**Who needs it and why**
- A rental firm lends facade-washing equipment to building cleaners. Its units get knocks, dirt and a new crew every week.
- It wants a hose-fed washing drone: a remotely piloted multirotor that sprays walls with water from a pump on the ground.

**Volume**
- 200 a year.

**Washing**
- With the spray level, the nozzle is at least 250 mm ahead of the rotors.
- The spray tilts at least 15° up and 35° down relative to the aircraft, from end to end within 5 s.
- One charge gives at least 15 minutes of washing.

**Size and handling**
- Ready to fly, it weighs at most 10 kg without the supply hose, and fits a 1.6 m square.
- The rotors pack down by hand, without tools, for the van.
- New crews change batteries without tools, and can't fit them the wrong way round.
- Blades and nozzle are changed on site with hand tools, within 10 minutes each.

**Safety**
- No single battery fault may bring it down.
- If the spray equipment loses power, the aircraft can still land.
- It senses obstacles on all six sides and sends the pilot a live picture.
- A snagged hose may pull 100 N downward or 90 N sideways. Nothing may break.

**Environment**
- Aircraft sealed to IP45. It works in its own spray all day.

**Must mate with**
- The supply hose ends in an M14 × 1.5 male thread. For the full working height of 45 m it weighs 1.4 kg filled.
- The ground pump gives up to 20 MPa and 7 L/min.
- The firm's chargers serve 44.4 V lithium batteries.

## Design

**What the water does to the aircraft**

At 20 MPa water leaves a nozzle at √(2 × 20 MPa / 1,000 kg/m³) = 200 m/s. A 1.0 mm orifice with a discharge factor of 0.65 passes 6.1 L/min, within the pump's 7. A 1.2 mm orifice would need 8.8. The recoil is 0.1 kg/s × 200 m/s = 20 N.

I budget 8.0 kg for the aircraft. The hose adds 1.4 kg. I size the rotors for 10.2 kg, which leaves 0.8 kg for growth, so each rotor lifts 10.2 × 9.81 / 4 = 25 N.

**Aim the lance, not the aircraft**

A fixed lance would need the aircraft to tilt. At 20° of tilt it accelerates at 9.81 × tan 20° = 3.6 m/s² and can't hold its place, so the spray head pitches under the belly. I give it +20° to −40°.

A geared servo would be compact, but it holds its angle when the power fails. At −40° the nozzle is about 430 mm below the skids and would strike the ground first. I use two opposed air bellows, 37.5 mm before and behind a plain pivot. Shut valves hold the angle. The venting valves are normally open, so without power the lance hangs limp and the ground lifts it.

At +20° the jet asks 20 N × 87 mm = 1.7 N·m and the hose 14 N × 53 mm = 0.7 N·m. With the lance's weight I estimate 4.2 N·m, or 5.3 with the hose trailing. A bellows of 1,680 mm² at 120 kPa, on the 37 mm lever left there, gives 7.4 N·m, less 1.5 for its own spring: 5.9 N·m. At 150 kPa 7.8 N·m is left. For 20°/s the pump must supply about 2.9 L/min of free air, against its rated 5.

The bellows are moulded in TPU. A sintered PA12 guide, riding on the pivot pins, keeps them from buckling. A pleated cloth boot closes the neck.

**Rotors that fit the pitch**

Two 711 mm discs in line, a 50 mm gap and 250 mm of lance take 1,722 mm, which is too long. I choose 533 mm rotors on four arms. The front discs stay 94 mm clear of the lance's axis, so it can rise between them.

In hover a rotor needs 171 W ideally, or about 263 W at an efficiency of 0.65. At 3,100 rpm that is 0.81 N·m. The direct-drive motor is rated 0.9 N·m and peaks at 1.35, which lifts about 42 N. Two 688 bearings carry its shaft. The motors hang under the arms and leave the tops free for antennas.

The folding blades are moulded in PA6-GF30, 800 a year of each hand. At 4,600 rpm each pulls its pivot with about 800 N, so the hub is milled from 7075-T6.

**Arms that fold without tools**

Bolted arms would be lighter, but need tools. Each arm turns on a 5 mm shoulder screw set 12 mm off the axis, which leaves the bore to the wires. A hand-turned sleeve with an M30 × 1.5 thread wedges over the joint on a cone. At peak lift the sleeve carries 42 N × 288 mm = 12.1 N·m between its cone and its thread, or 9 MPa.

The rear hinges are rolled 17°. Those arms fold first, and upward, and the front arms pass under them. The arms are 25 × 23 mm carbon tubes. Root and knuckle are turned and milled from 7075-T6.

**Two batteries that go in one way**

One large pack would be simpler, but its fault ends the flight. Two 12-cell packs of 5.9 Ah share the load. Hover takes 263 / 0.85 / 44.4 = 7 A for each arm, 28 A in all. One pack can carry that behind its 40 A fuse, though not a hard climb. On one pack the flight board therefore keeps the total under 40 A.

Each case has keels at unlike places above and below. Bars beside the bay's grooves stop a pack that is turned over. One quarter-turn latch holds both packs.

**Structure and covers**

The centre frame is milled from 6061-T6 plate, with four bored arm sockets. A brace closes its open top between the legs, where landing loads would fold its walls inward. The payload cradle and the head's carrier are laser-cut and bent from 2 mm 5052. A milled stay braces the carrier's foot against the hose's side pull.

The covers of hull, nose, lid and head are moulded in PC-ABS with 1.8 mm walls. Thermoformed skins would lack the screw bosses and battery rails. Most moulds open in one straight pull, and side holes are drilled in jigs instead of using slides. Sheet gaskets are cut from foam, and the large covers close on dispensed beads.

**Water, air and wires**

The lance is two carbon tubes, 18 and 16 mm in diameter. A DN4 hose rated 25 MPa runs beneath it. It can't run inside, because its 14 mm hexagon won't pass the 14 mm bore. Elbow, nozzle holder and nozzle are stainless, and the nozzle is hardened. A lead hose puts the quick coupling more than a metre below the aircraft. An open grommet would leave a gap of 2.5 mm round it, where IP45 must keep out a 1 mm wire. A gaiter moulded in soft EPDM therefore joins the hose's fixed crimp to the carrier's foot, and the hose bends freely below the crimp.

Each arm's loom carries power, control and antenna leads. Slit rubber inserts seal it at both ends, with its folding slack between them. The head is fed at 24 V through an outside loop, and its wires pass the neck 15 mm beside the pivot's centre.

Stators, magnet rings, bearings, cells, valves, pump, cameras and connectors are bought. Five stereo modules look out of the lid and one out of the belly. A pilot camera looks out of the nose.

**Building and mending**

Motors go under pods and pods onto arms, and the arms are screwed into the frame. The belly cover and boards follow, then the deck with the battery bay already on it, the flight board, the lid's tray, the nose and the lid. Legs and cradle come next. The spray module is built on its own and hung with four M4 screws. The lead hose goes up into it with the gaiter already on, and the head's shell closes over both. Propellers, batteries, latch and coupling come last.

Two screws free a propeller. The nozzle unscrews with a 14 mm spanner. A whole arm takes longer, because its loom plugs in under the deck.

**Check against the brief**

- Nozzle ahead of rotors: met, 298 mm with the lance level, against 250.
- Tilt: the travel is met, +20° and −40° relative to the aircraft, for +15° and −35°. Holding +20° with the hose trailing takes an estimated 5.3 of 5.9 N·m, a thin margin, to be tested. Against 20 N of recoil the aircraft leans forward by 11 to 12°, so the jet then rises only 8 to 9° above the horizon.
- End to end within 5 s: 3 s at 20°/s, to be tested.
- Washing time: 11.8 Ah × 0.8 / 28 A = 20 minutes, to be tested.
- Mass: met on the 8.0 kg budget. Parts and wiring may bring it nearer 8.8 kg, still under 10. To be weighed.
- Footprint: met, about 1.43 × 1.25 m in a 1.6 m square.
- Packing down by hand: no tool is needed, with nine turns to each sleeve and folding blades. Whether wet hands can free the sleeve's 4° cone, which jams by friction, is to be tested.
- Batteries: met for tool-free changing and one-way fit. Hover on one pack is to be tested. A single fault can still end the flight: if one pack's cells short, the other feeds them through both 40 A fuses, and both may blow. The pack board's switch must open first, on reverse current, which the model doesn't show yet.
- Blade and nozzle changes: hand tools only; the times are to be tested.
- Landing without spray power: to be tested. I expect about 2 N at the nozzle to lift the lance.
- Sensing and picture: missed. Five sides are covered, but when the lance points down the head hides the ground straight below from the belly cameras. It swings about 50 mm further back than they sit, so they must move out behind the hull. Their sealed housing, its cable way and their view past the head have still to be worked out. At full load the lid cameras may get only 4.45 V, where they need 4.4. To be measured. The live picture takes 6 of the link's 25 Mbit/s; its reach is untested.
- Snagged hose: spare lift is 4 × 42 − 78 = 90 N, or 82 N at 8.8 kg, under the 100 N case. The whole load path is to be pull-tested both ways. A full 100 N drags the aircraft down, and 90 N sideways can roll it over if it holds its place, so the flight board senses the pull, by the thrust and tilt it has to add, and gives way to it under control.
- IP45: to be tested on the aircraft. The arm hinges are open, and water can stand in a root until the arm is folded. A drain hole through the root's collar, outside the hull, has still to be drawn. The head is sealed above and ahead. Below, its gaiter has an 11.6 mm neck on a 12 mm crimp and a 4.4 mm flange in a 4.2 mm space, so both press shut. Only two drain slots stay open, 0.9 mm wide and so too narrow for the 1 mm wire. What a jet drives up through them is part of the test.
- Knocks, dirt and all-day spray: not shown. Drops and grit need trials. The motors' open windings and steel cores need a coating, which the model doesn't name yet, and water softens the blades' nylon, so their strength must be worked out wet.
- Supply hose and pump: met, with an M14 × 1.5 port, 25 MPa hoses for the pump's 20, and 6.1 of its 7 L/min.
- Chargers: met for voltage, with 44.4 V packs. Two charging leads for the packs' blade connector aren't in the model yet; the firm must name the plug of its chargers.

There are no propeller guards, and four rotors can't make up for a lost one. The manual therefore has crews fence off all ground it could fall on, and keep everyone out while the rotors turn. The firm must say whether its sites leave room for that.

The model that follows still has the belly cameras in their old place and shows no reverse-current cut-off in the packs, and both hold up its release. So do the one-pack and snag limits, until they have been tried low over empty ground.

design.py (build123d, millimetres) builds the pieces and their assembly, and ends with product, the parts list, where each made piece names the folder of its shop programs. Its other words: bodies: what moves as one, the first standing still; joins: how the copies of a body hold; joints: a tree, each at 0 in the pose drawn; stops: copies that meet at the end of a range; springs: their two ends; order: each copy with the way it comes from, and how far; show: about six seconds of the product at work; stands: false if it is held, hung or bolted down; slings: cloth or cord fast to two bodies; bends: pressed aside as the other moves; limbs: a latch, tab or flap that bends as part of its piece; carries: the load of its use; yearly: how many are made in a year; spec: the ratings, loads, sizes and flows of such a product; drives: what moves each axis; tools: tool points with their payload; balances: it walks, flies, swims or balances; harnesses: wires and cables with their ends, holds and runs, cut to length. Part 1 of 5:

FILE: design.py
"""Hose-fed facade washing quadcopter with a pitching spray head. X is forward, Y left, Z up."""
import functools
from math import cos, degrees, hypot, radians, sin, sqrt, tan

from build123d import *


FORE, AFT, LEFT, RIGHT, UP, DOWN = (1, 0, 0), (-1, 0, 0), (0, 1, 0), (0, -1, 0), (0, 0, 1), (0, 0, -1)
BOTH = (1, -1)
HOVER = 1322  # the skids' height above the end of the hanging lead hose; other heights count from the skids
WALL = 1.8  # moulded covers
CLAMP_GAP = 0.3  # split housings stop short of their parting, so that their screws squeeze the tube
SEAM, SQUEEZE = 0.6, 0.2  # a cover's edge stands off by SEAM, on a bead of gasket rubber that it squeezes
LEAD_IN = 0.5  # chamfer at the mouth of a tube's bore
LIMITER = (4.5, 3.2, 2)  # metal sleeves that take a screw's load through a cover
PCB = 1.6
PITCH = {2: 0.4, 2.5: 0.45, 3: 0.5, 4: 0.7, 5: 0.8}
CLEAR = {2: 2.4, 2.2: 2.6, 2.5: 2.9, 2.9: 3.3, 3: 3.4, 4: 4.5}
PILOT = {2.2: 1.8, 2.9: 2.4}  # cored holes for thread-forming screws

# Hull: its two covers part at the arms' height. Plans list the left half; tiers are (height, inset).
ARM_Z, DECK_Z, LID_Z = 277, 298, 388
HULL_PLAN, HULL_R = ((130, 36), (104, 54), (-88, 54), (-119, 33), (-126, 18)), 11
BELLY_TIERS, DECK_TIERS = ((0, 0), (17, 0.6), (27, 4.5), (30, 8)), ((0, 0), (18, 0.6), (21, 3.2))
BELLY_H, DECK_H, BAY_H = BELLY_TIERS[-1][0], DECK_Z - ARM_Z, LID_Z - DECK_Z
STUB_ROWS = ((-68, 26, 20.4, 28), (-30, 17.5, 17.2, 18), (-9.5, 16, 16, 16))  # from the hinge: half width, above, below
FRAME_HALF, FRAME_W, RAIL, FLOOR = 16, 46, 2, 1.5
FRAME_NOSE, FRAME_TAIL, SOCKET_HALF = 114, -103, 15
COLUMN_Y, COLUMN_D = 39, 8
CRADLE_COLUMNS, BELLY_COLUMNS, DECK_COLUMNS = (-62, 76), (-30, 36), (-62, 36, 76)
FLOOR_WINDOWS = ((-74, 28, 28), (-22, 64, 46), (40, 32, 56), (78, 28, 28))  # x, length, width
PAD_Y, PAD_HALF, NOTCH_GAP = 54.5, 27, (1, SEAM)  # the frame's pads for the legs, and the covers' gaps beside and over them
BRACE_W, BRACE_T, DRAINS_X, DRAIN = 12, 3, (-88, 105), (8, 0.9)
TOWER_BAR, TOWER_T = 10, DECK_H - LIMITER[2] - FRAME_HALF
PORT_X, PORT_D = HULL_PLAN[0][0], 8  # M8 accessory socket, IEC 61076-2-104
PORT_WAY, PORT_WALL = 12, 2.1  # its wires' hole in the frame
BELLY_EYE_X, DECK_GATE = -108, (0, 16, DECK_H + 2)  # the belly's cameras look down behind the spray head
CABLE_WAY_X, CABLE_WAY, KERB = 73, (32, 62, 5), (1.4, 2)  # from the hull into the nose
TAIL_COVER, TAIL_Z = (30, 13, 3), 10

# Battery bay, nose and sensor lid
SPINE_X0, SPINE_T, BULK_X, BULK_T, BULK_HALF, BULK_FLOOR = -116, 8, 49, 6, 47.8, 1
BULK_MID, BAY_Z = BULK_X + BULK_T / 2, (DECK_Z + LID_Z) / 2
SPINE_FEET, SPINE_HEADS, SPINE_TIE_Z, BULK_HEAD_Y = (-96, -34, DECK_COLUMNS[1]), (-90, -34), 28, 12
NOSE_PLAN, NOSE_R, NOSE_SCREW_Z = ((49, 50), (100, 48.5), (121, 32)), 6, 18
VENT_Y, VENT_PITCH, VENT_ROWS, VENT_H = 40, 6, 11, 2.4
MEMBRANE, MEMBRANE_AT = (19, 70, 0.3), 11.5  # behind the vents, measured along the nose's slanted face
CAMERA_Z, CAMERA_EAR, CAMERA_SEAT = 28, 14, 111
LID_PLAN, LID_R = ((127, 38), (107, 55), (-96, 55), (-114, 40)), 9
LID_TIERS = ((0, 0), (18, 0.7), (25, 5), (28, 12))
LID_H, TRAY_T, EYE_Z = LID_TIERS[-1][0], 2, 10
LID_SCREWS, LID_POST = [(x, s * 29) for x in (-80, 88) for s in BOTH], 16
SIDE_EYE_X, TOP_EYE_X, BEACON_X, LID_CABLE_X = 12, -56, 28, 84
LONG_BASE, SHORT_BASE, FLAT_BASE, RANGER_GAP = 124, 54, 42, 11  # stereo baselines
LONG_EAR, SHORT_EAR, EAR_BACK, FLAT_EARS, FLAT_SEAT = 40, 14, 14, [(s * 21, 10) for s in BOTH], 7
LENS_D, RANGER_D, GLUE_GAP = 10, 7, 0.2
LATCH_SPAN, LATCH_W, LATCH_T, LATCH_TURN = 46, 11, 9.25, 90
LATCH_PIN, LATCH_PIN_R, LATCH_TRACK = 2, 4.7, 2.5
CATCH_W, CATCH_T, CATCH_FOOT, CATCH_KNEE, CATCH_SCREWS = 10, 0.5, 44.5, 32, (35.5, 41)  # places count down from the latch's axis
CATCH_RISE, CATCH_BEND_R, CATCH_PRESS, CATCH_HOLE = 7.5, 2, 5, 2.7

# Batteries
PACK_X, PACK_Y, PACK_HALF, PACK_W, PACK_H, PACK_WALL = -35, 37, 83, 62, 85, 1.5
PACK_TIERS = ((0, 0), (81, 0.8), (83, 2.6))
KEEL_Y = {1: 23, -1: 31}  # the left pack's upper and lower keels: unlike, so that a pack goes in one way only
KEEL_L, KEEL_W, KEEL_GAP, KEEL_PLAY = 78, (2.3, 0.9), (0.2, 0.9), 0.1  # width, and gap to the bay, at the pack's middle and ends
RAIL_W, RAIL_H, RAIL_MOUTH, RAIL_THROAT, RAIL_FLARE, RAIL_BAR = 1.4, 2, -104, -92, 4, (6, 45)
BLADE_Y, BLADE_W, BLADE_H, BLADE_EAR = 22, 12, 30, 19  # blade connector
BLADES = {"GND": -10, "SDA": -3, "SCL": 3, "VBAT": 10}  # in the pack's own frame; each socket is rolled with its pack
GUIDE_PIN, GUIDE_PIN_AT, PLUG_EAR, PLUG_SEAT = 2.4, 12.8, 20, 4
CUPS = {net: (side * (BLADE_W / 2 + 3), BLADES[net], 6.5) for net, side in (("GND", 1), ("VBAT", -1))}  # the socket's solder cups
PLUG_SCREWS, SOCKET_GASKET = [(BLADE_Y - PACK_Y, s * PLUG_EAR) for s in BOTH], (22, 52, 1.5)
CELLS, CELL_PAD, PAD_GAP, BRIDGE, BMS_X = (128, 50, 77), 6, 4, (10, 74), 69.6  # twelve pouches, side by side
BMS_SCREWS, CELL_LANDS = [(-12, s * 28) for s in BOTH], [(17, 30), (-1, -30)]
CELL_FACE = PACK_WALL - PACK_HALF + PAD_GAP + CELLS[0]
SIDE_PAD, EDGE_PAD = (120, 31, 4.5), (120, 24, 2.5)  # as fitted, squeezed from 6 and 3; the side pads let the stack swell by 10%
GAUGE_Y, GAUGE = 3, (28, 9)

# Arms: hinge x, y, bearing from X, hinge to motor, roll of the hinge, hand of the propeller, its bearing
FRONT_HINGE, REAR_HINGE, FRONT_BEARING, REAR_BEARING, FRONT_REACH, REAR_REACH = (139, 86), (-133, 81), 61, 124, 312, 283
HINGE_ROLL, FOLD = 17, 105  # the rear arms fold first, and upward, so that the front arms pass under them
ARMS = {"front left": (*FRONT_HINGE, FRONT_BEARING, FRONT_REACH, 0, -1, 86),
        "front right": (FRONT_HINGE[0], -FRONT_HINGE[1], -FRONT_BEARING, FRONT_REACH, 180, 1, 115),
        "rear left": (*REAR_HINGE, REAR_BEARING, REAR_REACH, 180 - HINGE_ROLL, 1, 62),
        "rear right": (REAR_HINGE[0], -REAR_HINGE[1], -REAR_BEARING, REAR_REACH, HINGE_ROLL, -1, 74)}
ARM_D, ARM_BORE, TUBE_START = 25, 23, 23
ROOT_END, ROOT_SEAT, NOSE_END, FRONT_ROOT_SCREWS, REAR_ROOT_SCREWS = -78, -54, 20, (-58.5, -68.5), (-63.5, -73.5)
ROOT_WAY, LOOM_D, ROOT_GROMMET = 16, 5.8, (17.6, 6, 20, 2)  # the loom's way into the hull, its grommets' bore, and the root grommet's shank and flange
PIN_Y, PIN_D, FORK_GAP, HINGE_SHIM, EYE_R, HEEL = 12, 5, 12, 0.5, 4.8, 6.5
TONGUE = FORK_GAP - 2 * HINGE_SHIM  # the hinge's nut draws the fork onto two friction washers, to a drag of 1.5 N m
KEY_X, KEY = 28.5, (2, 4)  # a dowel in the knuckle clocks the tube, and so the motor
CONE_D, CONE_TIP = 32.6, 31  # the sleeve wedges on the root's nose, at 4 degrees a side
SLOT_END = HEEL * cos(radians(FOLD)) - EYE_R * sin(radians(FOLD))  # the tongue's heel stops here
SLEEVE_TURNS, SLEEVE_PITCH, DRAG_X = 9, 1.5, 23.5  # M30 x 1.5

# Turned profiles: (diameter, place on the axis, chamfer), first the outside, then the bore
ROOT = ([(24.96, ROOT_END, 0.8), (24.96, ROOT_SEAT), (26.5, ROOT_SEAT), (26.5, -9), (36, -9, 1.5), (36, 7.2, 0.5), (CONE_D, 7.2), (CONE_D, 8), (CONE_TIP, NOSE_END, 0.8)],
        [(ROOT_WAY, ROOT_END, 0.8), (ROOT_WAY, ROOT_SEAT - 1), (22, ROOT_SEAT + 0.8), (22, NOSE_END, 0.8)])
KNUCKLE = ([(36, -EYE_R), (36, HEEL), (30.94, HEEL), (30.94, DRAG_X - 1), (28.6, DRAG_X - 1), (28.6, DRAG_X + 1), (30.94, DRAG_X + 1),
            (30.94, 27, 0.5), (27.8, 27), (27.8, 30), (30, 30), (30, 50, 1), (27.6, 50), (27.6, 56, 0.4)],
           [(13, -EYE_R), (13, TUBE_START, 0.8), (25.2, TUBE_START), (25.2, 56, 0.4)])
SLEEVE = ([(36, 8, 0.5), (36, 14), (34.5, 15), (34.5, 34), (33, 42, 0.3)], [(CONE_D, 8, 0.4), (CONE_TIP, NOSE_END), (CONE_TIP, 29), (30, 29), (30, 42)])

# Motor pods, from the point where the motor's axis meets the arm's. Rows are (z, x0, x1, half width, radius).
CANT, MOTOR_DROP, POD_WALL = 2, 17, 2
POD_RIM = (0, -26, 33, 23, 15)
POD_ROWS = (POD_RIM, (-20, -24.5, 31.5, 21.5, 13.5))
FRONT_COVER_ROWS = (POD_RIM, (16, -21, 32, 20, 13), (31, 7, 31.3, 11, 9), (36, 12, 31, 9.5, 9), (94, 17, 29.5, 6.2, 5.8), (96, 18.5, 28, 4.7, 4.3))
REAR_COVER_ROWS = (POD_RIM, (16, -21, 32.4, 21, 15), (24, -7, 32, 19.5, 18), (44, -5.5, 31.5, 18.5, 18))
POD_MOUTH, POD_SEAT, POD_PEG = -54, -22, -40
POD_LUGS, LUG_UP, LUG_DOWN = [(x, s * 17.5) for x in (-48, -33) for s in BOTH], 4, 9
ESC_Z, ESC_SCREWS, FEED_X, PHASE_X, PHASE_PITCH = -8, [(0, s * 14.5) for s in BOTH], -5, 21, 6
FILLER_X, FILLER, SPREADER, MOTOR_BUSH, GRIP_X = 5, (18, 14, 4.7), (29, 28, 1.5), (6, 3.2, 1.5 * POD_WALL), -48
POD_GASKET, POD_GAP = 1, 0.7  # pod and cover close on the tube, and leave this gap to their foam gasket
LAMP_W, LAMP_H = 10, 11
DOME_X, DOME_Z, MAST_X = 17, REAR_COVER_ROWS[-1][0], 23
RADOME = ((48, 0), (47.5, 6), (44, 9), (39, 36), (36.5, 39), (31, 40))

# Motors, from the face of the base
MOTOR_D, MOTOR_PCD, HUB_PCD, SHAFT_D = 67, 30, 16, 8
BEARING, BEARING_Z = (8, 16, 5), (-9.5, -21)  # 688
INNER_RING = ([(10.6, 0), (10.6, 1.5), (13.6, 1.5, 0.6), (13.6, 3.5, 0.6), (10.6, 3.5), (10.6, BEARING[2])], [(BEARING[0], 0), (BEARING[0], BEARING[2])])  # with its row of balls
OUTER_RING = ([(BEARING[1], 0), (BEARING[1], BEARING[2])], [(10.8, 0), (10.8, 1.47), (13.66, 1.47, 0.6), (13.66, 3.53, 0.6), (10.8, 3.53), (10.8, BEARING[2])])
STATOR_D, STATOR_H, STATOR_Z, STATOR_BORE, SLOTS, POLES = 60, 9, -19, 22, 24, 28
RING_Z, BELL_FACE, BELL_VENTS = (-22, -5), -30, (6, 45, 13)  # vents: count, circle, size
BASE = ([(21.96, -21, 0.4), (21.96, -10), (26, -10), (26, -6), (37, -6), (37, -4), (MOTOR_D, -4), (MOTOR_D, -3), (52, 0)],
        [(15.995, -21, 0.3), (15.995, -16), (14, -16), (14, -9.5), (15.995, -9.5), (15.995, 0, 0.3)])  # seats 16 K6
BELL = ([(24, BELL_FACE, 0.5), (24, -26), (60, -25.5), (MOTOR_D, -24), (MOTOR_D, -22), (63.95, -22), (63.95, -20, 0.3)],
        [(8, BELL_FACE, 0.3), (8, -23.5, 0.4), (61, -23.5), (61, -20)])
SHAFT = ([(7.96, -35, 0.5), (7.96, BELL_FACE), (8.03, BELL_FACE), (8.03, -23.5), (10.4, -23.5), (10.4, -21), (7.992, -21), (7.992, -3.9, 0.3)], [])  # seats 8 g5: it slides in, and a spring preloads both bearings

# Propellers. Blade rows, from the pivot: (span, chord, thickness, sweep, rise)
PROP_PITCH, PIVOT_R, POST_D, ROOT_R, ROOT_T, SHIM, SWING = 254, 21.5, 7, 10, 4.4, 0.5, 100
HUB_T, HUB_W, HUB_PLATE, GATE_FLAT = 3, 24, 1.5, 0.3
BLADE_SPRING = 0.7  # as fitted; its 50 N give 50 N mm of drag, which keeps a folded blade folded
HUB_H = HUB_T + ROOT_T + 2 * SHIM + BLADE_SPRING
BLADE_ROWS = ((15, 19, 4, 0, 0), (24, 25, 4, 1, 0), (38, 41, 4, 3, 0), (55, 51, 4, 4, 0), (78, 51, 3.7, 4, 0.3), (110, 45, 3.2, 3, 1), (145, 38, 2.7, 2, 2),
              (180, 30, 2.2, 1.5, 3.5), (210, 23, 1.8, 2, 5), (232, 16, 1.5, 4, 6.3), (245, 7, 1.2, 8, 7))

# Legs, from the point where the strut's axis crosses the arms' height
LEG_X, LEG_Y, SPLAY, LEG_LENGTH, STRUT_D, STRUT_TOP = 2, 70, 25, 292, 22, 4
MOUNT_TOP, MOUNT_SHOULDER, MOUNT_END, MOUNT_NECK = 18, -12, -36, 27
MOUNT_SCREWS = [(s * 21, z) for s in BOTH for z in (-8, 7)]
COLLAR_D, COLLAR_H, SLIT, MOUNT_SLIT = 33, 10, 1.5, (3.4, 14)
SKID_D, SKID_LENGTH, CAP_D, CAP_LENGTH = 18, 334, 24, 26
TEE_HALF, TEE_STEM, TEE_SEAT, TEE_WALL, TEE_SCREWS = 32, 54, 13, 2.5, [(s * 18.5, 16.5) for s in BOTH]

# Payload cradle and the neck of the spray module
CRADLE_Z, SHEET, BEND_R = 245, 2, 2
CRADLE_X, CRADLE_HALF, CRADLE_FLANGE, CRADLE_DROP = (-70, 126), 51, (-42, 52), 19
FORK_SLOPE, FORK_TIP = 25, (80, 66)
FORK = ((0, 16), (74, 56), (86, 60), (80, 76), (0, 46))
FORK_WINDOWS = (((9, 26), (9, 44), (38, 42)), ((16, 47), (45, 45.5), (66, 57), (63, 64.5)))
CRADLE_WINDOWS = ((-36, 44, 58), (32, 68, 58))
ADAPTER_X, ADAPTER, ADAPTER_SCREW_Y = 103, (38, 54, 22), 14
PIVOT_X, PIVOT_Z, NECK_HALF, LANCE_RANGE, OVERRUN = 5, 187, 47, (-40, 20), 2
NECK_TOP, NECK_FOOT = (132, 92, 36), (152, 104, 42)  # ovals: length, width, radius
NECK_WEB, NECK_RIM, NECK_LUG_X, NECK_LUG_Z, BOOT_T, BOOT_LAP = 3, 11, 30, -1, 0.7, 6
PLEATS, PLEAT_DEPTH = 12, 4.2  # 138 mm of cloth, where the lance's lowest angle asks 127
CREASE = ((-1, 0.45), (-0.4, 0), (0.4, 0), (1, 0.45))  # a soft fold: height from its middle, and distance from its crown
TIE_BEAD, TIE_GROOVE = 1.2, 0.6  # the tie draws the boot into a groove behind the rim's edge
BELLOWS_X, BELLOWS_D, BELLOWS_WALL, PLUG_D, PLUG_H, PLUG_SCREW, FOLDS = 37.5, 56, 1.8, 38, 11, 10, 8
CHEEK_T, FIXED_Y, MOVING_Y, CHEEK_SCREW, STOP_R, STOP_D, PIVOT_D = 6, 37.5, 30.5, 10, 21, 6, 6
NECK_CABLE_Y, GUIDE_T, GUIDE_HALF, GUIDE_EYE, PLATE_RIB = -15, 2.2, MOVING_Y - 1.5, (10, 6), (23, 28)
PLUG_INSERT = (6, 5, 6)  # a brass insert takes each plug's short M5 fitting
PLUG = ([(PLUG_D, 0, 0.3), (PLUG_D, PLUG_H, 1)], [(PLUG_INSERT[0], 0), (PLUG_INSERT[0], 7), (4, 7), (4, PLUG_H)])
PIVOT_PIN = ([(5.97, -18.5, 0.4), (5.97, -13.85), (5, -13.85), (5, -13.1), (5.97, -13.1), (5.97, 0), (10, 0), (10, 1.5, 0.4)], [])

# Spray head, from the top of its plate
HEAD_Z, HEAD_PLATE = PIVOT_Z - NECK_HALF, 2
HEAD_PLAN, HEAD_R, HEAD_RIM, HEAD_KNEE, HEAD_FLOOR = ((102, 40), (62, 61), (-48, 61), (-96, 47)), 12, 1, -76, -115
HEAD_TUCK, HEAD_DRAFT = (12, 22, 48), 2  # the bowl draws in at front, sides and rear
BUTTON_Z, BUTTON_D, SHELL_SCREWS = -54, 12, ((-19, 4), (29, 4))
WEB_Y, CARRIER_FOOT, FOOT_X, FOOT_Y, TAB_X, TAB_W, TAB_Y = -16, -107, (-27, 37), 18, (-34, 44), 24, -34
STAY_X, STAY_T, STAY_Y, STAY_Z = 60, 6, -49, -86.5  # its screws in the head plate and in the web
HEAD_SEAM, LANCE_SEAL, LANCE_SEAL_SUNK = 0.8, (32, 50, 8), 1.5  # the shell squeezes the foam onto the holder by 30%
WEB = ((-27, -97), (-78, -78), (-78, -38), (-46, -12))  # the web's rear edge
WEB_FRONT = ((56, -12), (56, -42), (78, -48), (78, -88), (37, -97))
HEAD_BOARD_Z, HEAD_BOARD, HEAD_BOARD_SCREWS = -56, (84, 56), [(x, y) for x in (-37, 37) for y in (-23, 23)]
MANIFOLD_AT, MANIFOLD, GALLERY, VALVE_ROW, VALVE_SCREW = (-46, -58), (70, 36, 10), 14, 5.5, 11
VALVES = [(-GALLERY / 2, VALVE_ROW), (-1.5 * GALLERY, -VALVE_ROW), (GALLERY / 2, -VALVE_ROW), (1.5 * GALLERY, VALVE_ROW)]
MANIFOLD_SCREWS, PUMP_AT, PUMP_SCREW = ((-26, 10), (26, -10)), (54, -68), 17
HOSE_HOLE = 22  # wide, so that on the ground the hose bends from its crimp on, at a radius over 40
GAITER, HEAD_DRAINS_X = (33, 16, 14, 11.6, 8), (-45, 80)  # flange, sleeve and its bore; bore and length of the neck on the hose's crimp
ELBOW, ELBOW_SCREWS = 13, ((-4, 4), (9, -9))  # port faces from the axes

# Lance and water path; ports after DIN 3852-1: M10 x 1 in head and lance, M14 x 1.5 in the coupling
LANCE_Z, WATER_Z, HOSE_D, WATER_D, ORIFICE, SEAL = -15, -40, 9, 4, 1, 1
HOLDER_X, HOLDER_L, HOLDER_SCREWS = 62, 32, [(x, s * 13) for x in (4, 27) for s in BOTH]
FERRULE_END, LANCE_JOINT, LANCE_END, LANCE_LAP, TIE_X = 180, 372, 800, 40, 549
REAR_LANCE_D, FRONT_LANCE_D, CLAMP_L, TIP_L, TIP_SLIT = 18, 16, 38, 14, 3.4
FRONT_LANCE_BORE, LANCE_PLUG_D, LANCE_PLUG_L, LANCE_PLUG_WALL = 14, 15, 10, 3
NOZZLE_HOLDER_X, NOZZLE_X = 776, 833
LINER_WAY = ((100, 0), (250, -5), (380, 3), (TIE_X, 12.5), (690, 1))  # x and rise of the pressure hose
LEAD_WAY = ((18, -470), (70, -990), (84, -1232))  # the hanging hose, from the floor of the head
FERRULE = ([(19.98, 0, 0.5), (19.98, HOLDER_L), (21, HOLDER_L), (21, FERRULE_END - HOLDER_X, 0.6)],
           [(16, 0, 0.3), (16, 60), (18.2, 60), (18.2, FERRULE_END - HOLDER_X, 0.3)])
NOZZLE_HOLDER = ([(13.98, 0, 0.3), (13.98, 38), (17, 39.5), (17, 56, 1.4)],
                 [(10, 0), (10, 7.5), (9, 7.5), (9, 48.5), (10, 48.5), (10, 56)])
NOZZLE = ([(10, -7.5, 0.7), (10, -2), (8.5, -2), (8.5, 0), (17, 0, 1.4), (17, 5, 1.4), (12.08, 5), (12.08, 19), (12.7, 19), (11.6, 23)],
          [(WATER_D, -7.5), (WATER_D, 20), (ORIFICE, 20), (ORIFICE, 23)])
GUARD = ([(18, 5, 0.5), (18, 12), (24, 19), (24, 28, 1)], [(12, 5, 0.5), (12, 18.8), (13, 18.8), (13, 23), (19, 28)])
COUPLING = ([(26, -86, 2), (26, -78, 2), (19.08, -78), (19.08, -62), (19.7, -62), (18.4, -58), (18.4, 0, 0.2)],
            [(14, -86), (14, -74), (6, -74), (6, -13), (14, -13), (14, 0)])
COUPLING_SLEEVE = ([(25, -78, 1.5), (25, -1, 1.5)], [(19, -78, 0.5), (19, -62.2), (20, -62.2), (20, -1)])

# Boards
POWER_Z, POWER_X, BOARD_HALF, STACK = 266, (-50, 50), 33, 15
POWER_SCREWS = [(x, s * 28) for x in (-38, 16) for s in BOTH]
RADIO_X, LINK_X, LINK, LINK_PAD = (-43, 21), -3, (27, 33, 3.5), (11, 30, 3)
FLIGHT_POST, FLIGHT, FLIGHT_SCREWS = 18, (82, 72), [(x, y) for x in (-36, 36) for y in (-31, 31)]
CHIP, CHIP_H, THERMAL_PAD, SINK, SINK_H, FAN_SCREW = 14, 1.4, 1, 30, 14, 12
SINK_CHANNEL, SINK_CHANNELS = (3.5, 8.5), [(k - 1.5) * 4.8 for k in range(4)]
VISION_X, VISION_HALF, VISION_Z, VISION_SCREWS = (-26, 46), 27, 8, [(x, s * 22) for x in (-21, 41) for s in BOTH]


# ---------------------------------------------------------------- shared features

def seat(at, out=UP, x=None):
    """A place whose Z points along out."""
    return Plane(origin=at, z_dir=out, x_dir=x).location if x else Plane(origin=at, z_dir=out).location


def rod(at, along, d, length):
    return Solid.make_cylinder(d / 2, length, Plane(origin=at, z_dir=along))


def post(at, along, d, length, draft=1.0):
    """A drafted boss: d across at its free end, growing along its length."""
    return Solid.make_cone(d / 2, d / 2 + length * tan(radians(draft)), length, Plane(origin=at, z_dir=along))


def brick(x0, x1, y0, y1, z0, z1):
    return Solid.make_box(abs(x1 - x0), abs(y1 - y0), abs(z1 - z0), Plane(origin=(min(x0, x1), min(y0, y1), min(z0, z1))))


def rib(x0, x1, y0, y1, z0, z1, draft=1.5):
    """A block with draft on all four sides, narrowing from z0 to z1."""
    lean = abs(z1 - z0) * tan(radians(draft))
    return Solid.make_loft([Wire.make_polygon([(x0 + e, y0 + e, z), (x1 - e, y0 + e, z), (x1 - e, y1 - e, z), (x0 + e, y1 - e, z)]) for z, e in ((z0, 0), (z1, lean))], True)


def plain(at, along, d, depth, **more):
    return {"at": tuple(at), "along": tuple(along), "d": d, "depth": depth, **more}


def tapped(at, along, size, depth, pitch=None):
    lead = pitch or PITCH[size]
    return plain(at, along, round(size - lead, 2), depth + 3 * lead, tap=size, tap_depth=depth, pitch=lead)


def reamed(at, along, d, depth):
    return plain(at, along, round(d - 0.2, 1), depth, ream=d)


def tube_seat(at, along, d, depth):
    return reamed(at, along, d, depth) | {"flat": True, "lead": LEAD_IN}


def drill(holes):
    """Cuts holes, with their threads and drill points, from the part being built."""
    tools = []
    for h in holes:
        r = h.get("ream", h["d"]) / 2
        side = [(h["tap"] / 2, 0), (h["tap"] / 2, h["tap_depth"]), (r, h["tap_depth"])] if "tap" in h else [(r + h["lead"], 0), (r, h["lead"])] if "lead" in h else [(r, 0)]
        point = 0 if h.get("flat") else r * tan(radians(31))
        section = Face(Wire.make_polygon([(x, 0, z) for x, z in [(0, 0), *side, (r, h["depth"]), (0, h["depth"] + point)]]))
        tools.append(seat(h["at"], h["along"]) * Solid.revolve(section, 360, Axis.Z))
    if tools:
        add(tools, mode=Mode.SUBTRACT)


def wells(points, z, way, depth, screw):
    """Sinks screw wells into the cover being built. Their floors bear at z, and they open along way."""
    add([post((x, y, z), way, 9.6, depth - 1) for x, y in points])
    add([tool for x, y in points for tool in (post((x, y, z + way[2] * WALL), way, 6.6, depth), rod((x, y, z), way, CLEAR[screw], WALL + 1))], mode=Mode.SUBTRACT)


def chamfered(steps, inward=True):
    """A turned profile as (radius, place) points, with its chamfers worked in."""
    points = [Vector(s[0] / 2, s[1]) for s in steps]
    face = Vector(-1 if inward else 1, 0)
    around, out = [points[0] + face, *points, points[-1] + face], []
    for before, here, after, step in zip(around, around[1:], around[2:], steps):
        out += [here + (p - here).normalized() * step[2] for p in (before, after)] if len(step) > 2 else [here]
    return [(p.X, p.Y) for p in out]


def half_section(profile, axis=Axis.Z):
    outside = chamfered(profile[0])
    inside = chamfered(profile[1], False) if profile[1] else [(0, outside[0][1]), (0, outside[-1][1])]
    return Face(Wire.make_polygon([(r, 0, z) if axis == Axis.Z else (z, -r, 0) for r, z in outside + inside[::-1]]))


def turned(profile, axis=Axis.Z, holes=()):
    with BuildPart() as piece:
        revolve(half_section(profile, axis), axis)
        drill(holes)
    return piece.part


def shifted(points, by, closed=False):
    """A polyline moved sideways to its left, with mitred corners."""
    normal = lambda a, b: Vector(a[1] - b[1], b[0] - a[0]).normalized()
    ends = [normal(a, b) for a, b in zip(points, [*points[1:], points[0]])]
    pairs = zip([ends[-1], *ends], ends) if closed else zip([ends[0], *ends[:-1]], [*ends[:-1], ends[-2]])
    return [tuple(Vector(*p) + (a + b) * (by / (1 + a.dot(b))))[:2] for p, (a, b) in zip(points, pairs)]


def rounded(points, radius, z=0):
    face = Face(Wire.make_polygon([(x, y, z) for x, y in points]))
    return face.fillet_2d(radius, face.vertices())


def whole(half):
    return [*half, *((x, -y) for x, y in half[::-1])]


def plan(half, radius, inset=0, z=0):
    return rounded(shifted(whole(half), inset, True), max(radius - inset, 2), z)


def tiers(half, radius, levels, wall=0, side=1):
    """A faceted cover as one solid; with a wall, the room inside it."""
    line = shifted([*levels, (levels[-1][0], levels[-1][1] + 10)], wall)[:-1]
    return Solid.make_loft([plan(half, radius, inset, side * z * bool(k)).outer_wire() for k, (z, inset) in enumerate(line)], True)


def pod_body(rows, wall=0):
    """A loft through rounded rectangles; with a wall, the room inside it."""
    wires = []
    for k, (z, x0, x1, half, radius) in enumerate(rows):
        drop = wall * (0 if k == 0 or z < 0 else 1 if k == len(rows) - 1 else 0.55)
        wires.append(plan(((x1, half), (x0, half)), radius, wall, z - drop).outer_wire())
    return Solid.make_loft(wires, True)


def half_round(x, half, high):
    """Half an ellipse across X, above (high > 0) or below the parting."""
    arc = Edge.make_ellipse(half, abs(high), Plane(origin=(x, 0, 0), x_dir=LEFT, z_dir=FORE if high > 0 else AFT), 0, 180)
    return Wire([arc, Edge.make_line(arc @ 1, arc @ 0)])


def trough(x0, x1, radius, side):
    """Half a cylinder along X, above or below the parting."""
    return Solid.make_cylinder(radius, x1 - x0, Plane(origin=(x0, 0, 0), x_dir=(0, side, 0), z_dir=FORE), 180)


def oval(size, grow=0, x=0, z=0):
    return plan(((x + size[0] / 2, size[1] / 2), (x - size[0] / 2, size[1] / 2)), size[2], -grow, z)


def circle_of(count, diameter, start=0):
    return [(diameter / 2 * cos(radians(start + k * 360 / count)), diameter / 2 * sin(radians(start + k * 360 / count))) for k in range(count)]


def spot(place, *point):
    return tuple((place * Pos(*point)).position)


def aim(place, direction):
    return tuple(Vector(spot(place, *direction)) - place.position)


def eye_holes(place, base):
    """Window holes in front of a stereo head that looks along its Z."""
    return [(place * Pos(s * gap / 2, 0, 0), d) for gap, d in ((base, LENS_D), (RANGER_GAP, RANGER_D)) for s in BOTH]


HINGES = [Pos(x, y) * Rot(0, 0, bearing) for x, y, bearing, *_ in ARMS.values()]
MOTOR_SEAT = Rot(0, -CANT, 0) * Pos(0, 0, -MOTOR_DROP)
PAD_IN_MOUNT = Rot(-SPLAY, 0, 0) * Pos(0, PAD_Y - LEG_Y, 0)
EYE_SET_BACK = 2.8
SIDE_EYES = [seat((SIDE_EYE_X, s * (LID_PLAN[1][1] - EYE_SET_BACK), EYE_Z), (0, s, 0), (-s, 0, 0)) for s in BOTH]
END_EYES = [seat((x - s * EYE_SET_BACK, 0, EYE_Z), (s, 0, 0), (0, s, 0)) for x, s in ((LID_PLAN[0][0], 1), (LID_PLAN[-1][0], -1))]
TOP_EYE, BELLY_EYE = seat((TOP_EYE_X, 0, LID_H - WALL - 0.4), UP, LEFT), seat((BELLY_EYE_X, 0, WALL + 0.4 - BELLY_H), DOWN, LEFT)
RIM_WINDOWS = [w for eyes, base in ((SIDE_EYES, LONG_BASE), (END_EYES, SHORT_BASE)) for eye in eyes for w in eye_holes(eye, base)]
BAR_EARS = [spot(eye, s * ear, 0, -EAR_BACK) for eyes, ear in ((SIDE_EYES, LONG_EAR), (END_EYES, SHORT_EAR)) for eye in eyes for s in BOTH]
TOWER_FEET = [(x, 0) for x in SPINE_FEET] + [(BULK_MID, s * COLUMN_Y) for s in BOTH]
TOWER_HEADS = [(x, 0) for x in SPINE_HEADS] + [(BULK_MID, s * BULK_HEAD_Y) for s in BOTH]


def columns(stations):
    return [(x, s * COLUMN_Y) for x in stations for s in BOTH]


# ---------------------------------------------------------------- hull, nose and lid

@functools.cache
def hull(side, wall=0):
    """The hull above or below the arms' plane, with the four arm fairings."""
    rows = [(x + bool(wall) * 2 * (x == STUB_ROWS[-1][0]), half - wall, side * ((above if side > 0 else below) - wall)) for x, half, above, below in STUB_ROWS]
    stub = Solid.make_loft([half_round(*row) for row in rows], True)
    return tiers(HULL_PLAN, HULL_R, DECK_TIERS if side > 0 else BELLY_TIERS, wall, side).fuse(*[hinge * stub for hinge in HINGES])


def hull_notches(side):
    """Openings at the parting for the leg pads and the accessory socket."""
    half = PAD_HALF + NOTCH_GAP[0]
    pads = [rib(LEG_X - half, LEG_X + half, s * PAD_Y - 6, s * PAD_Y + 6, -side, side * (FRAME_HALF + NOTCH_GAP[1])) for s in BOTH]
    return [*pads, rod((PORT_X - 5, 0, 0), FORE, PORT_D + 0.1, 8)]


def make_belly_cover():
    with BuildPart() as cover:
        add(hull(-1))
        add(hull(-1, WALL), mode=Mode.SUBTRACT)
        add(hull_notches(-1), mode=Mode.SUBTRACT)
        wells(columns(BELLY_COLUMNS), -FRAME_HALF, DOWN, BELLY_H - FRAME_HALF, 3)
        ears = [spot(BELLY_EYE, *ear, 1.5 - FLAT_SEAT) for ear in FLAT_EARS]
        add([post(top, DOWN, 4.8, FLAT_SEAT - 0.5) for top in ears])  # bosses of the downward stereo head
        add([rod(top, DOWN, PILOT[2.2], 5.8) for top in ears] + [at * rod((0, 0, 0), UP, d + GLUE_GAP, 4) for at, d in eye_holes(BELLY_EYE, FLAT_BASE)]
            + [rod((x, y, 3 - BELLY_H), DOWN, COLUMN_D + 0.4, 4) for x, y in columns(CRADLE_COLUMNS)], mode=Mode.SUBTRACT)
        with BuildSketch(Plane.XY.offset(-BELLY_H)), Locations(*[(x, 0) for x in DRAINS_X]):  # drains
            SlotOverall(*DRAIN, 90)
        extrude(amount=WALL + 1, mode=Mode.SUBTRACT)
    return cover.part


def pack_rails(face, way):
    """The batteries' grooves on the deck (way 1) or under the tray (way -1). Each has a flared mouth, and closes on the tapered keel
    at its sides and floor as the pack comes home. A bar on both sides of the mouth stops a pack that is the wrong way round."""
    def prism(points):
        return Solid.extrude(Face(Wire.make_polygon([(x, y, face - way * 0.5) for x, y in points])), (0, 0, way * (RAIL_H + 0.5)))
    wide, narrow = (w / 2 + KEEL_PLAY for w in KEEL_W)
    end, solids = PACK_X + KEEL_L, []
    flank = [(RAIL_MOUTH, wide + RAIL_FLARE), (RAIL_THROAT, wide), (PACK_X, wide), (end, narrow)]
    for side in BOTH:
        y = KEEL_Y[-way * side]
        for k, bar in zip(BOTH, RAIL_BAR[::-1]):
            inside, outside = ([(x, side * (y + k * (half + wall))) for x, half in flank] for wall in (0, RAIL_W))
            barrier = [(RAIL_THROAT, side * bar), (RAIL_THROAT + RAIL_W, side * bar), (RAIL_THROAT + RAIL_W, outside[1][1])]
            solids.append(prism(inside[::-1] + outside[:2] + barrier + outside[2:]))
        ramp = [(PACK_X - 11, -0.5), (PACK_X - 11, 0), (end, KEEL_GAP[1] - KEEL_PLAY), (end, -0.5)]
        solids.append(Solid.extrude(Face(Wire.make_polygon([(x, side * y - 1.5, face + way * z) for x, z in ramp])), (0, 3, 0)))
    return solids


DECK_LIMITERS, DECK_DRAFT = columns(DECK_COLUMNS) + TOWER_FEET, DECK_TIERS[1][1] / DECK_TIERS[1][0]
TAIL_SEAT = seat((HULL_PLAN[-1][0] + DECK_DRAFT * TAIL_Z, 0, TAIL_Z), (-1, 0, DECK_DRAFT), LEFT)


def make_deck_cover():
    with BuildPart() as cover:
        add(hull(1))
        add(hull(1, WALL), mode=Mode.SUBTRACT)
        add([*hull_notches(1), brick(-200, 200, -200, 200, 0, SEAM)], mode=Mode.SUBTRACT)
        add([*pack_rails(DECK_H, 1), post(DECK_GATE, DOWN, 5, 2.5), *[rod((x, y, DECK_H - LIMITER[2]), UP, 9, 1) for x, y in DECK_LIMITERS]])
        extrude(oval(CABLE_WAY, KERB[0], CABLE_WAY_X, DECK_H), KERB[1], UP)  # cable way into the nose, with a kerb against water
        extrude(oval(CABLE_WAY, 0, CABLE_WAY_X, DECK_H - WALL - 1), 10, UP, mode=Mode.SUBTRACT)
        add([rod((x, y, DECK_H), DOWN, LIMITER[0], LIMITER[2]) for x, y in DECK_LIMITERS], mode=Mode.SUBTRACT)
    return cover.part


def make_hull_seal():
    """One bead along the belly cover's rim, and round the arm roots and the leg pads."""
    with BuildPart() as seal:
        add(hull(1) & brick(-200, 200, -200, 200, 0, SEAM + SQUEEZE))
        add([hull(1, WALL), *hull_notches(1)], mode=Mode.SUBTRACT)
        add([hinge * seat((STUB_ROWS[-1][0] - 0.5, 0, 0), AFT) * tube(29, ROOT[0][2][0], 2) for hinge in HINGES])
        half, high = PAD_HALF + NOTCH_GAP[0] + SQUEEZE, FRAME_HALF + NOTCH_GAP[1] + SQUEEZE
        corner = half - high * tan(radians(1.5))
        with BuildSketch(*[Plane.XZ.offset(s * (PAD_Y - 2.25)) for s in BOTH]), Locations((LEG_X, 0)):
            Polygon((half, 0), (corner, high), (-corner, high), (-half, 0), (-corner, -high), (corner, -high), align=None)
            Rectangle(2 * PAD_HALF, 2 * FRAME_HALF, mode=Mode.SUBTRACT)
        extrude(amount=0.75, both=True)
    return seal.part


def make_tail_cover():
    with BuildPart() as cover:
        with BuildSketch():
            RectangleRounded(*TAIL_COVER[:2], 3)
        extrude(amount=TAIL_COVER[2])
    return cover.part


def make_tower_plate():
    """Ties spine and bulkhead to the frame's columns, under the deck cover."""
    rear, middle, front = DECK_COLUMNS
    bars = [((SPINE_FEET[0], 0), (middle, 0)), columns([rear]), columns([middle]), *[((middle, s * COLUMN_Y), (front, s * COLUMN_Y)) for s in BOTH]]
    with BuildPart() as plate:
        with BuildSketch() as outline:
            for a, b in bars:
                SlotCenterPoint((Vector(a) + Vector(b)) / 2, a, TOWER_BAR)
            fillet([v for v in outline.vertices() if abs(v.Y) < COLUMN_Y - 1 and any(abs(abs(v.X - x) - TOWER_BAR / 2) < 0.01 for x in (rear, middle))], 4)
            with Locations(*DECK_LIMITERS):
                Circle(1.6, mode=Mode.SUBTRACT)
        extrude(amount=TOWER_T)
    return plate.part


ROOT_SEATS = [hinge * seat((x, 0, side * FRAME_HALF), (0, 0, side)) for hinge, side in zip(HINGES, (1, 1, -1, -1)) for x in (FRONT_ROOT_SCREWS if side > 0 else REAR_ROOT_SCREWS)]
FRAME_HOLES = ([tapped((x, y, FRAME_HALF), DOWN, 3, 7) for x, y in columns(DECK_COLUMNS)]
               + [tapped((x, y, -FRAME_HALF), UP, 3, 8) for x, y in columns(BELLY_COLUMNS + CRADLE_COLUMNS)]
               + [tapped((x, y, FRAME_HALF - BRACE_T), DOWN, 3, 7) for x, y in columns([LEG_X])]
               + [tapped((x, y, -FRAME_HALF), UP, 3, 6) for x, y in POWER_SCREWS]
               + [plain(at.position, aim(at, DOWN), 3.1, 6) for at in ROOT_SEATS]
               + [tapped((LEG_X + x, s * PAD_Y, z), (0, -s, 0), 3, 11.5) for x, z in MOUNT_SCREWS for s in BOTH]
               + [plain((FRAME_NOSE + 2, 0, 0), AFT, PORT_WAY, 3)])  # way to the accessory socket, on the neutral axis of the wall between the front arms
FRAME_SOCKETS = [reamed(spot(hinge, ROOT_SEAT, 0, 0), aim(hinge, AFT), ARM_D, ROOT_SEAT - ROOT_END + 0.5) | {"flat": True} for hinge in HINGES]


def make_centre_frame():
    front, rear = (lambda x, y, hinge=hinge: spot(hinge, x, y, 0)[:2] for hinge in HINGES[::2])
    w, inner = SOCKET_HALF, FRAME_W - RAIL
    outside = [(FRAME_NOSE + 2, 12), front(ROOT_SEAT, -w), front(ROOT_SEAT, w), (LEG_X + PAD_HALF, FRAME_W), (LEG_X + PAD_HALF, PAD_Y),
               (LEG_X - PAD_HALF, PAD_Y), (LEG_X - PAD_HALF, FRAME_W), rear(ROOT_SEAT, -w - 2.5), rear(ROOT_SEAT, w), (FRAME_TAIL - 2, 12)]
    room = [front(ROOT_END, -w + 0.5), front(ROOT_END, w + 1), front(ROOT_SEAT - 2.8, w + 1), (LEG_X + 16, inner), (LEG_X + 12, PAD_Y - 3), (LEG_X - 12, PAD_Y - 3), (LEG_X - 16, inner),
            rear(ROOT_SEAT - 2, -w - 2), rear(ROOT_END, -w - 1), rear(ROOT_END, w - 0.5)]
    with BuildPart() as frame:
        extrude(rounded(whole(outside), 4.2, -FRAME_HALF), 2 * FRAME_HALF, UP)
        with BuildSketch(Plane.XY.offset(FLOOR - FRAME_HALF)) as pocket:
            add(rounded(whole(room), 3.2))
            stations = sorted({*CRADLE_COLUMNS, *BELLY_COLUMNS, *DECK_COLUMNS, LEG_X})
            with Locations(*[(x, s * (COLUMN_Y + 10)) for x in stations for s in BOTH]):
                SlotCenterToCenter(20, COLUMN_D, 90, mode=Mode.SUBTRACT)
            fillet([v for v in pocket.vertices() if abs(v.Y) > inner - 1 and any(abs(abs(v.X - x) - COLUMN_D / 2) < 0.01 for x in stations)], 3.2)
        extrude(amount=2 * FRAME_HALF, mode=Mode.SUBTRACT)
        add([rod((x, y, -FRAME_HALF), UP, 6.5, POWER_Z - ARM_Z + FRAME_HALF) for x, y in POWER_SCREWS])
        with BuildSketch(Plane.XY.offset(-FRAME_HALF)):
            for x, length, width in FLOOR_WINDOWS:
                with Locations((x, 0)):
                    RectangleRounded(length, width, 6)
        extrude(amount=FLOOR, mode=Mode.SUBTRACT)
        add(brick(LEG_X - BRACE_W / 2, LEG_X + BRACE_W / 2, -PAD_Y, PAD_Y, FRAME_HALF - BRACE_T, FRAME_HALF), mode=Mode.SUBTRACT)
        drill(FRAME_SOCKETS + FRAME_HOLES)
    return frame.part


def make_leg_brace():
    """Closes the frame's open top between the legs, whose landing load would fold its walls inward."""
    with BuildPart() as brace:
        with BuildSketch():
            RectangleRounded(BRACE_W - 0.5, 2 * PAD_Y - 0.6, 1)
            with Locations(*columns([0])):
                Circle(1.6, mode=Mode.SUBTRACT)
        extrude(amount=BRACE_T)
    return brace.part


# The spine lies flat in its own frame: X forward, Y up. So does the bulkhead: X left, Y up.
SPINE_HOLES = ([tapped((x, -BAY_H / 2, 0), LEFT, 3, 7) for x in SPINE_FEET] + [tapped((x, BAY_H / 2, 0), RIGHT, 3, 7) for x in SPINE_HEADS]
               + [tapped((BULK_X, s * SPINE_TIE_Z, 0), AFT, 3, 7) for s in BOTH] + [tapped((SPINE_X0, 0, 0), FORE, 4, 10)]
               + [reamed((SPINE_X0, LATCH_PIN_R, 0), FORE, LATCH_PIN, 5)] + [tapped((SPINE_X0, -down, 0), FORE, 2.5, 6.5) for down in CATCH_SCREWS])


def make_spine():
    with BuildPart() as spine:
        with BuildSketch(Plane.XY.offset(-SPINE_T / 2)):
            with Locations(((SPINE_X0 + BULK_X) / 2, 0)):
                Rectangle(BULK_X - SPINE_X0, BAY_H)
            h, middle = BAY_H / 2 - 3.5, SPINE_FEET[1]
            add(rounded(whole([(middle - 4, h), (-85, h), (-85, 32), (-112, 32), (-112, 14), (-101, 7)]), 3.5), mode=Mode.SUBTRACT)
            add(rounded(whole([(45, 20), (37, 24), (37, 33), (29, 33), (29, h), (middle + 4, h)]), 3.5), mode=Mode.SUBTRACT)
        extrude(amount=SPINE_T)
        drill(SPINE_HOLES)
    return spine.part


BULKHEAD_HOLES = ([plain((0, s * SPINE_TIE_Z, BULK_T), DOWN, CLEAR[3], BULK_T) for s in BOTH]
                  + [tapped((x, y, BULK_T), DOWN, 3, BULK_T + 1) for x, y in FLIGHT_SCREWS + [(s * BLADE_Y, k * BLADE_EAR) for s in BOTH for k in BOTH]]
                  + [tapped((s * y, k * BAY_H / 2, BULK_T / 2), (0, -k, 0), 3, 7) for s in BOTH for k, y in zip(BOTH, (BULK_HEAD_Y, COLUMN_Y))]
                  + [tapped((s * BULK_HALF, k * NOSE_SCREW_Z, BULK_T / 2 + 0.5), (-s, 0, 0), 2.5, 5) for s in BOTH for k in BOTH])

def make_bulkhead():
    with BuildPart() as bulkhead:
        with BuildSketch():
            Rectangle(2 * BULK_HALF, BAY_H)
            with GridLocations(2 * BLADE_Y, 0, 2, 1):
                RectangleRounded(BLADE_W + 0.6, BLADE_H + 0.6, 2.3, mode=Mode.SUBTRACT)
        extrude(amount=BULK_T)
        with BuildSketch(Plane.XY.offset(BULK_FLOOR)):  # blind pockets: the bulkhead shuts the nose off from the open bay
            RectangleRounded(22, 44, 4)
            with GridLocations(74, 0, 2, 1):
                RectangleRounded(12, 28, 4)
            with GridLocations(47, 65, 2, 2):
                RectangleRounded(15, 17, 4)
        extrude(amount=BULK_T, mode=Mode.SUBTRACT)
        drill(BULKHEAD_HOLES)
    return bulkhead.part


def make_socket_gasket():
    """Seals the blades, and presses the pack back against the latch."""
    with BuildPart() as gasket:
        with BuildSketch():
            RectangleRounded(*SOCKET_GASKET[:2], 4)
            RectangleRounded(BLADE_W + 1, BLADE_H + 1, 2, mode=Mode.SUBTRACT)
        extrude(amount=SOCKET_GASKET[2])
    return gasket.part


def nose_body(wall=0, height=BAY_H):
    line = shifted([(x, -y) for x, y in NOSE_PLAN] + list(NOSE_PLAN[::-1]), wall)
    back = BULK_X - 2 * bool(wall)
    face = Face(Wire.make_polygon([(x, y, -height / 2) for x, y in [(back, line[0][1]), *line[1:-1], (back, line[-1][1])]]))
    return Solid.extrude(face.fillet_2d(NOSE_R - wall, [v for v in face.vertices() if v.X > BULK_X + 1]), (0, 0, height))


NOSE_HOLES = [plain((BULK_MID + 0.5, s * NOSE_PLAN[0][1], k * NOSE_SCREW_Z), (0, -s, 0), CLEAR[2.5], 3) for s in BOTH for k in BOTH]


def nose_edges():
    """All that lies between the nose's upper and lower edges, which have draft."""
    edge = BAY_H / 2 - SEAM
    return Solid.extrude(Face(Wire.make_polygon([(x, -60, z) for x, z in whole([(NOSE_PLAN[-1][0] + 1, edge - 0.7), (BULK_X, edge)])])), (0, 120, 0))


def make_nose_cover(holes=NOSE_HOLES):
    front = NOSE_PLAN[-1][0]
    with BuildPart() as cover:
        add(nose_body())
        add(nose_body(WALL, BAY_H + 2), mode=Mode.SUBTRACT)
        add(nose_edges(), mode=Mode.INTERSECT)
        with BuildSketch(Plane.YZ.offset(front + 1)):
            with GridLocations(2 * VENT_Y, VENT_PITCH, 2, VENT_ROWS):
                SlotOverall(9, VENT_H)
            with Locations((0, CAMERA_Z)):
                Circle(7.2)
        extrude(amount=-23, mode=Mode.SUBTRACT)
        for s in BOTH:  # camera bosses
            add(post((CAMERA_SEAT, s * CAMERA_EAR, CAMERA_Z), FORE, 4.8, front - CAMERA_SEAT - 1))
            add(rod((CAMERA_SEAT, s * CAMERA_EAR, CAMERA_Z), FORE, PILOT[2.2], 6.5), mode=Mode.SUBTRACT)
        drill(holes)
    return cover.part


def make_nose_seal():
    """One bead along the nose cover's edges: against deck, tray and the bulkhead's sides."""
    high = BAY_H / 2 + SQUEEZE
    with BuildPart() as seal:
        add(nose_body(0, 2 * high))
        add([nose_body(WALL, BAY_H + 2), nose_edges()], mode=Mode.SUBTRACT)
        add([brick(BULK_X, BULK_X + 1.8, s * (BULK_HALF - SQUEEZE / 2), s * (NOSE_PLAN[0][1] - WALL + SQUEEZE / 4), -high, high) for s in BOTH])
    return seal.part


def membrane_seat(side):
    corner, tip = (Vector(x, side * y) for x, y in NOSE_PLAN[1:])
    along = (tip - corner).normalized()
    inward = Vector(along.Y, -along.X) * side
    return seat(corner + along * MEMBRANE_AT + inward * WALL, inward, along)


LID_HOLES = [plain(spot(at, 0, 0, EYE_SET_BACK), aim(at, DOWN), d + GLUE_GAP, 3) for at, d in RIM_WINDOWS]


def make_top_cover(holes=LID_HOLES):
    with BuildPart() as lid:
        add(tiers(LID_PLAN, LID_R, LID_TIERS))
        add(tiers(LID_PLAN, LID_R, LID_TIERS, WALL), mode=Mode.SUBTRACT)
        wells(LID_SCREWS, LID_POST, UP, LID_H - LID_POST, 2.9)
        add([at * rod((0, 0, 0), UP, d + GLUE_GAP, 4) for at, d in eye_holes(TOP_EYE, FLAT_BASE)] + [rod((BEACON_X, 0, LID_H - 3), UP, 12, 4)], mode=Mode.SUBTRACT)
        drill(holes)
    return lid.part


def make_lid_tray():
    small = BAR_EARS + [(x, y, VISION_Z) for x, y in VISION_SCREWS] + [spot(TOP_EYE, *ear, -FLAT_SEAT) for ear in FLAT_EARS]
    with BuildPart() as tray:
        with BuildSketch():
            add(plan(LID_PLAN, LID_R, WALL + SEAM))
            with Locations(*TOWER_HEADS):
                Circle(LIMITER[0] / 2, mode=Mode.SUBTRACT)
            with Locations((LID_CABLE_X, 0)):
                RectangleRounded(14, 36, 5, mode=Mode.SUBTRACT)
        extrude(amount=TRAY_T)
        add(pack_rails(0, -1))
        bosses = [(top, 2.2) for top in small] + [((x, y, LID_POST), 2.9) for x, y in LID_SCREWS]
        add([post(top, DOWN, 2.1 * screw, top[2] - 1, 0.6) for top, screw in bosses])
        add([post((x, y, z - 6 if screw < 2.5 else TRAY_T + 2), UP, PILOT[screw] - 0.15, z, 0.6) for (x, y, z), screw in bosses], mode=Mode.SUBTRACT)
    return tray.part


def edge_seal(half, radius, seam, height):
    """A bead round a plate's edge, which the cover's wall squeezes."""
    with BuildPart() as seal:
        with BuildSketch():
            add(plan(half, radius, WALL - SQUEEZE))
            add(plan(half, radius, WALL + seam), mode=Mode.SUBTRACT)
        extrude(amount=height, dir=UP)
    return seal.part


BEACON = ([(11.8, -12, 0.4), (11.8, 0), (17, 0), (17, 3), (14, 9, 1.5)], [])


def make_beacon_lens():
    return turned(BEACON)


LATCH_HUB = SPINE_X0 - (PACK_X - PACK_HALF) + 0.05
LATCH_HOLES = [plain((0, 0, -LATCH_HUB), UP, 5.2, LATCH_T + LATCH_HUB + 0.5)]
TRACK_PLAY = degrees((LATCH_TRACK - LATCH_PIN) / 2 / LATCH_PIN_R)
TRACK = (-90 - LATCH_TURN + TRACK_PLAY, LATCH_TURN - 2 * TRACK_PLAY)  # start and sweep of the stop pin's track
CATCH_LEAF = (CATCH_KNEE - LATCH_W / 2 - 0.15 - CATCH_BEND_R * sin(radians(CATCH_RISE))) / cos(radians(CATCH_RISE))


def make_latch():
    with BuildPart() as latch:
        extrude(rounded(whole([(LATCH_SPAN / 2, 3), (5, LATCH_W / 2), (-5, LATCH_W / 2), (-LATCH_SPAN / 2, 3)]), 2.5), LATCH_T, UP)
        with BuildSketch():
            Circle(LATCH_W / 2 - 0.1)
            with BuildLine():
                track = CenterArc((0, 0), LATCH_PIN_R, *TRACK)
            SlotArc(track, LATCH_TRACK, mode=Mode.SUBTRACT)
        extrude(amount=-LATCH_HUB)
        drill(LATCH_HOLES)
    return latch.part


def make_latch_catch():
    """A leaf under the latch. Its tip stands up against the shut wing's flat, until a thumb presses it down."""
    knee = Pos(0, 0, CATCH_T + CATCH_BEND_R)
    section = Face(Wire.make_polygon([(0, y, z) for y, z in ((-CATCH_W / 2, 0), (CATCH_W / 2, 0), (CATCH_W / 2, CATCH_T), (-CATCH_W / 2, CATCH_T))]))
    with BuildPart() as catch:
        extrude(section, CATCH_FOOT - CATCH_KNEE, AFT)
        revolve(section, Axis(knee.position, RIGHT), CATCH_RISE)
        add(knee * Rot(0, -CATCH_RISE, 0) * knee.inverse() * Solid.extrude(section, (CATCH_LEAF, 0, 0)))
        add([rod((CATCH_KNEE - down, 0, 0), UP, CATCH_HOLE, CATCH_T) for down in CATCH_SCREWS], mode=Mode.SUBTRACT)
    return catch.part


# ---------------------------------------------------------------- batteries

def pack_body(wall=0):
    return tiers(((PACK_W / 2, PACK_H / 2), (-PACK_W / 2, PACK_H / 2)), 6, PACK_TIERS, wall)


def leaning_rib(x, y0, y1, z0, z1, w0, w1, lean0, lean1):
    """A rib along a drafted wall of a cup: its two edges lean in, and its width runs from w0 to w1."""
    ends = ((z0, w0, y0, y1), (z1, w1, y0 - lean0, y1 - lean1))
    return Solid.make_loft([Wire.make_polygon([(x - w / 2, a, z), (x + w / 2, a, z), (x + w / 2, b, z), (x - w / 2, b, z)]) for z, w, a, b in ends], True)


def pack_cup(hand):
    with BuildPart() as cup:
        add(pack_body())
        for s, y in KEEL_Y.items():  # keels
            add(leaning_rib(hand * (y - PACK_Y), s * (PACK_H / 2 - 0.7), s * (BAY_H / 2 - KEEL_GAP[0]), 0, KEEL_L, *KEEL_W, s * 0.8, s * (KEEL_GAP[1] - KEEL_GAP[0])))
        add(pack_body(PACK_WALL), mode=Mode.SUBTRACT)
    return cup.part


def make_front_case():
    inner = PACK_H / 2 - PACK_WALL
    with BuildPart() as case:
        add(pack_cup(1))
        for s in BOTH:
            for x in (-16, 16):  # tongues that locate the rear case
                add(leaning_rib(x, s * (inner - 1.1), s * (inner + 0.5), 0, PACK_HALF - PACK_WALL + 0.2, 1, 2.5, s * 0.9, s * 0.8))
                add(brick(x - 0.5, x + 0.5, s * (inner - 1.1), s * (inner - 0.1), -2, 0))
        add([rib(-x - 8, -x + 8, 0.8 * y - 0.8, 0.8 * y + 0.8, PACK_HALF - 1, BMS_X, 1) for x, y in BMS_SCREWS])  # the pads press cells and board against these
        add([post((x, y, PACK_HALF - PLUG_SEAT), UP, 7.8, PLUG_SEAT - 1) for x, y in PLUG_SCREWS])  # the plug is screwed to the case, which takes its push
        add([rod((x, y, PACK_HALF), DOWN, d, depth) for x, y in PLUG_SCREWS for d, depth in ((4.8, PLUG_SEAT - PACK_WALL), (CLEAR[2.2], PLUG_SEAT))], mode=Mode.SUBTRACT)
        with BuildSketch(Plane.XY.offset(PACK_HALF)), Locations((BLADE_Y - PACK_Y, 0)):
            RectangleRounded(BLADE_W + 0.3, BLADE_H + 0.3, 2)
        extrude(amount=-2, mode=Mode.SUBTRACT)
    return case.part


def make_rear_case():
    with BuildPart() as case:
        add(pack_cup(-1))
        with BuildSketch(Plane.XY.offset(PACK_HALF)), Locations((-GAUGE_Y, 0)):
            RectangleRounded(GAUGE[0] - 6, GAUGE[1] - 4, 2)
        extrude(amount=-2, mode=Mode.SUBTRACT)
    return case.part


def make_cell_pad():
    with BuildPart() as pad:
        with BuildSketch():
            RectangleRounded(44, 22, 3)
        extrude(amount=CELL_PAD)
    return pad.part


def make_cell_stack():
    length, width, height = CELLS
    with BuildPart() as stack:
        with BuildSketch(Plane.YZ):
            with GridLocations(width / 12, 0, 12, 1):
                RectangleRounded(width / 12, height, 1.5)
            Rectangle(width - 2, height - 2)
        extrude(amount=length)
    return stack.part


def make_board_bridge():
    high = BMS_X - PCB - CELL_FACE
    with BuildPart() as bridge:
        with BuildSketch():
            RectangleRounded(*BRIDGE, 2)
        extrude(amount=PACK_WALL)
        add([post((0, y, high), DOWN, 4.6, high - 1, 0.6) for _, y in BMS_SCREWS])
        add([post((0, y, high - 7), UP, PILOT[2.2] - 0.15, 8, 0.6) for _, y in BMS_SCREWS], mode=Mode.SUBTRACT)
        add([post((0, y, high - 9), DOWN, 2.2, high, 0.6) for _, y in BMS_SCREWS], mode=Mode.SUBTRACT)
    return bridge.part
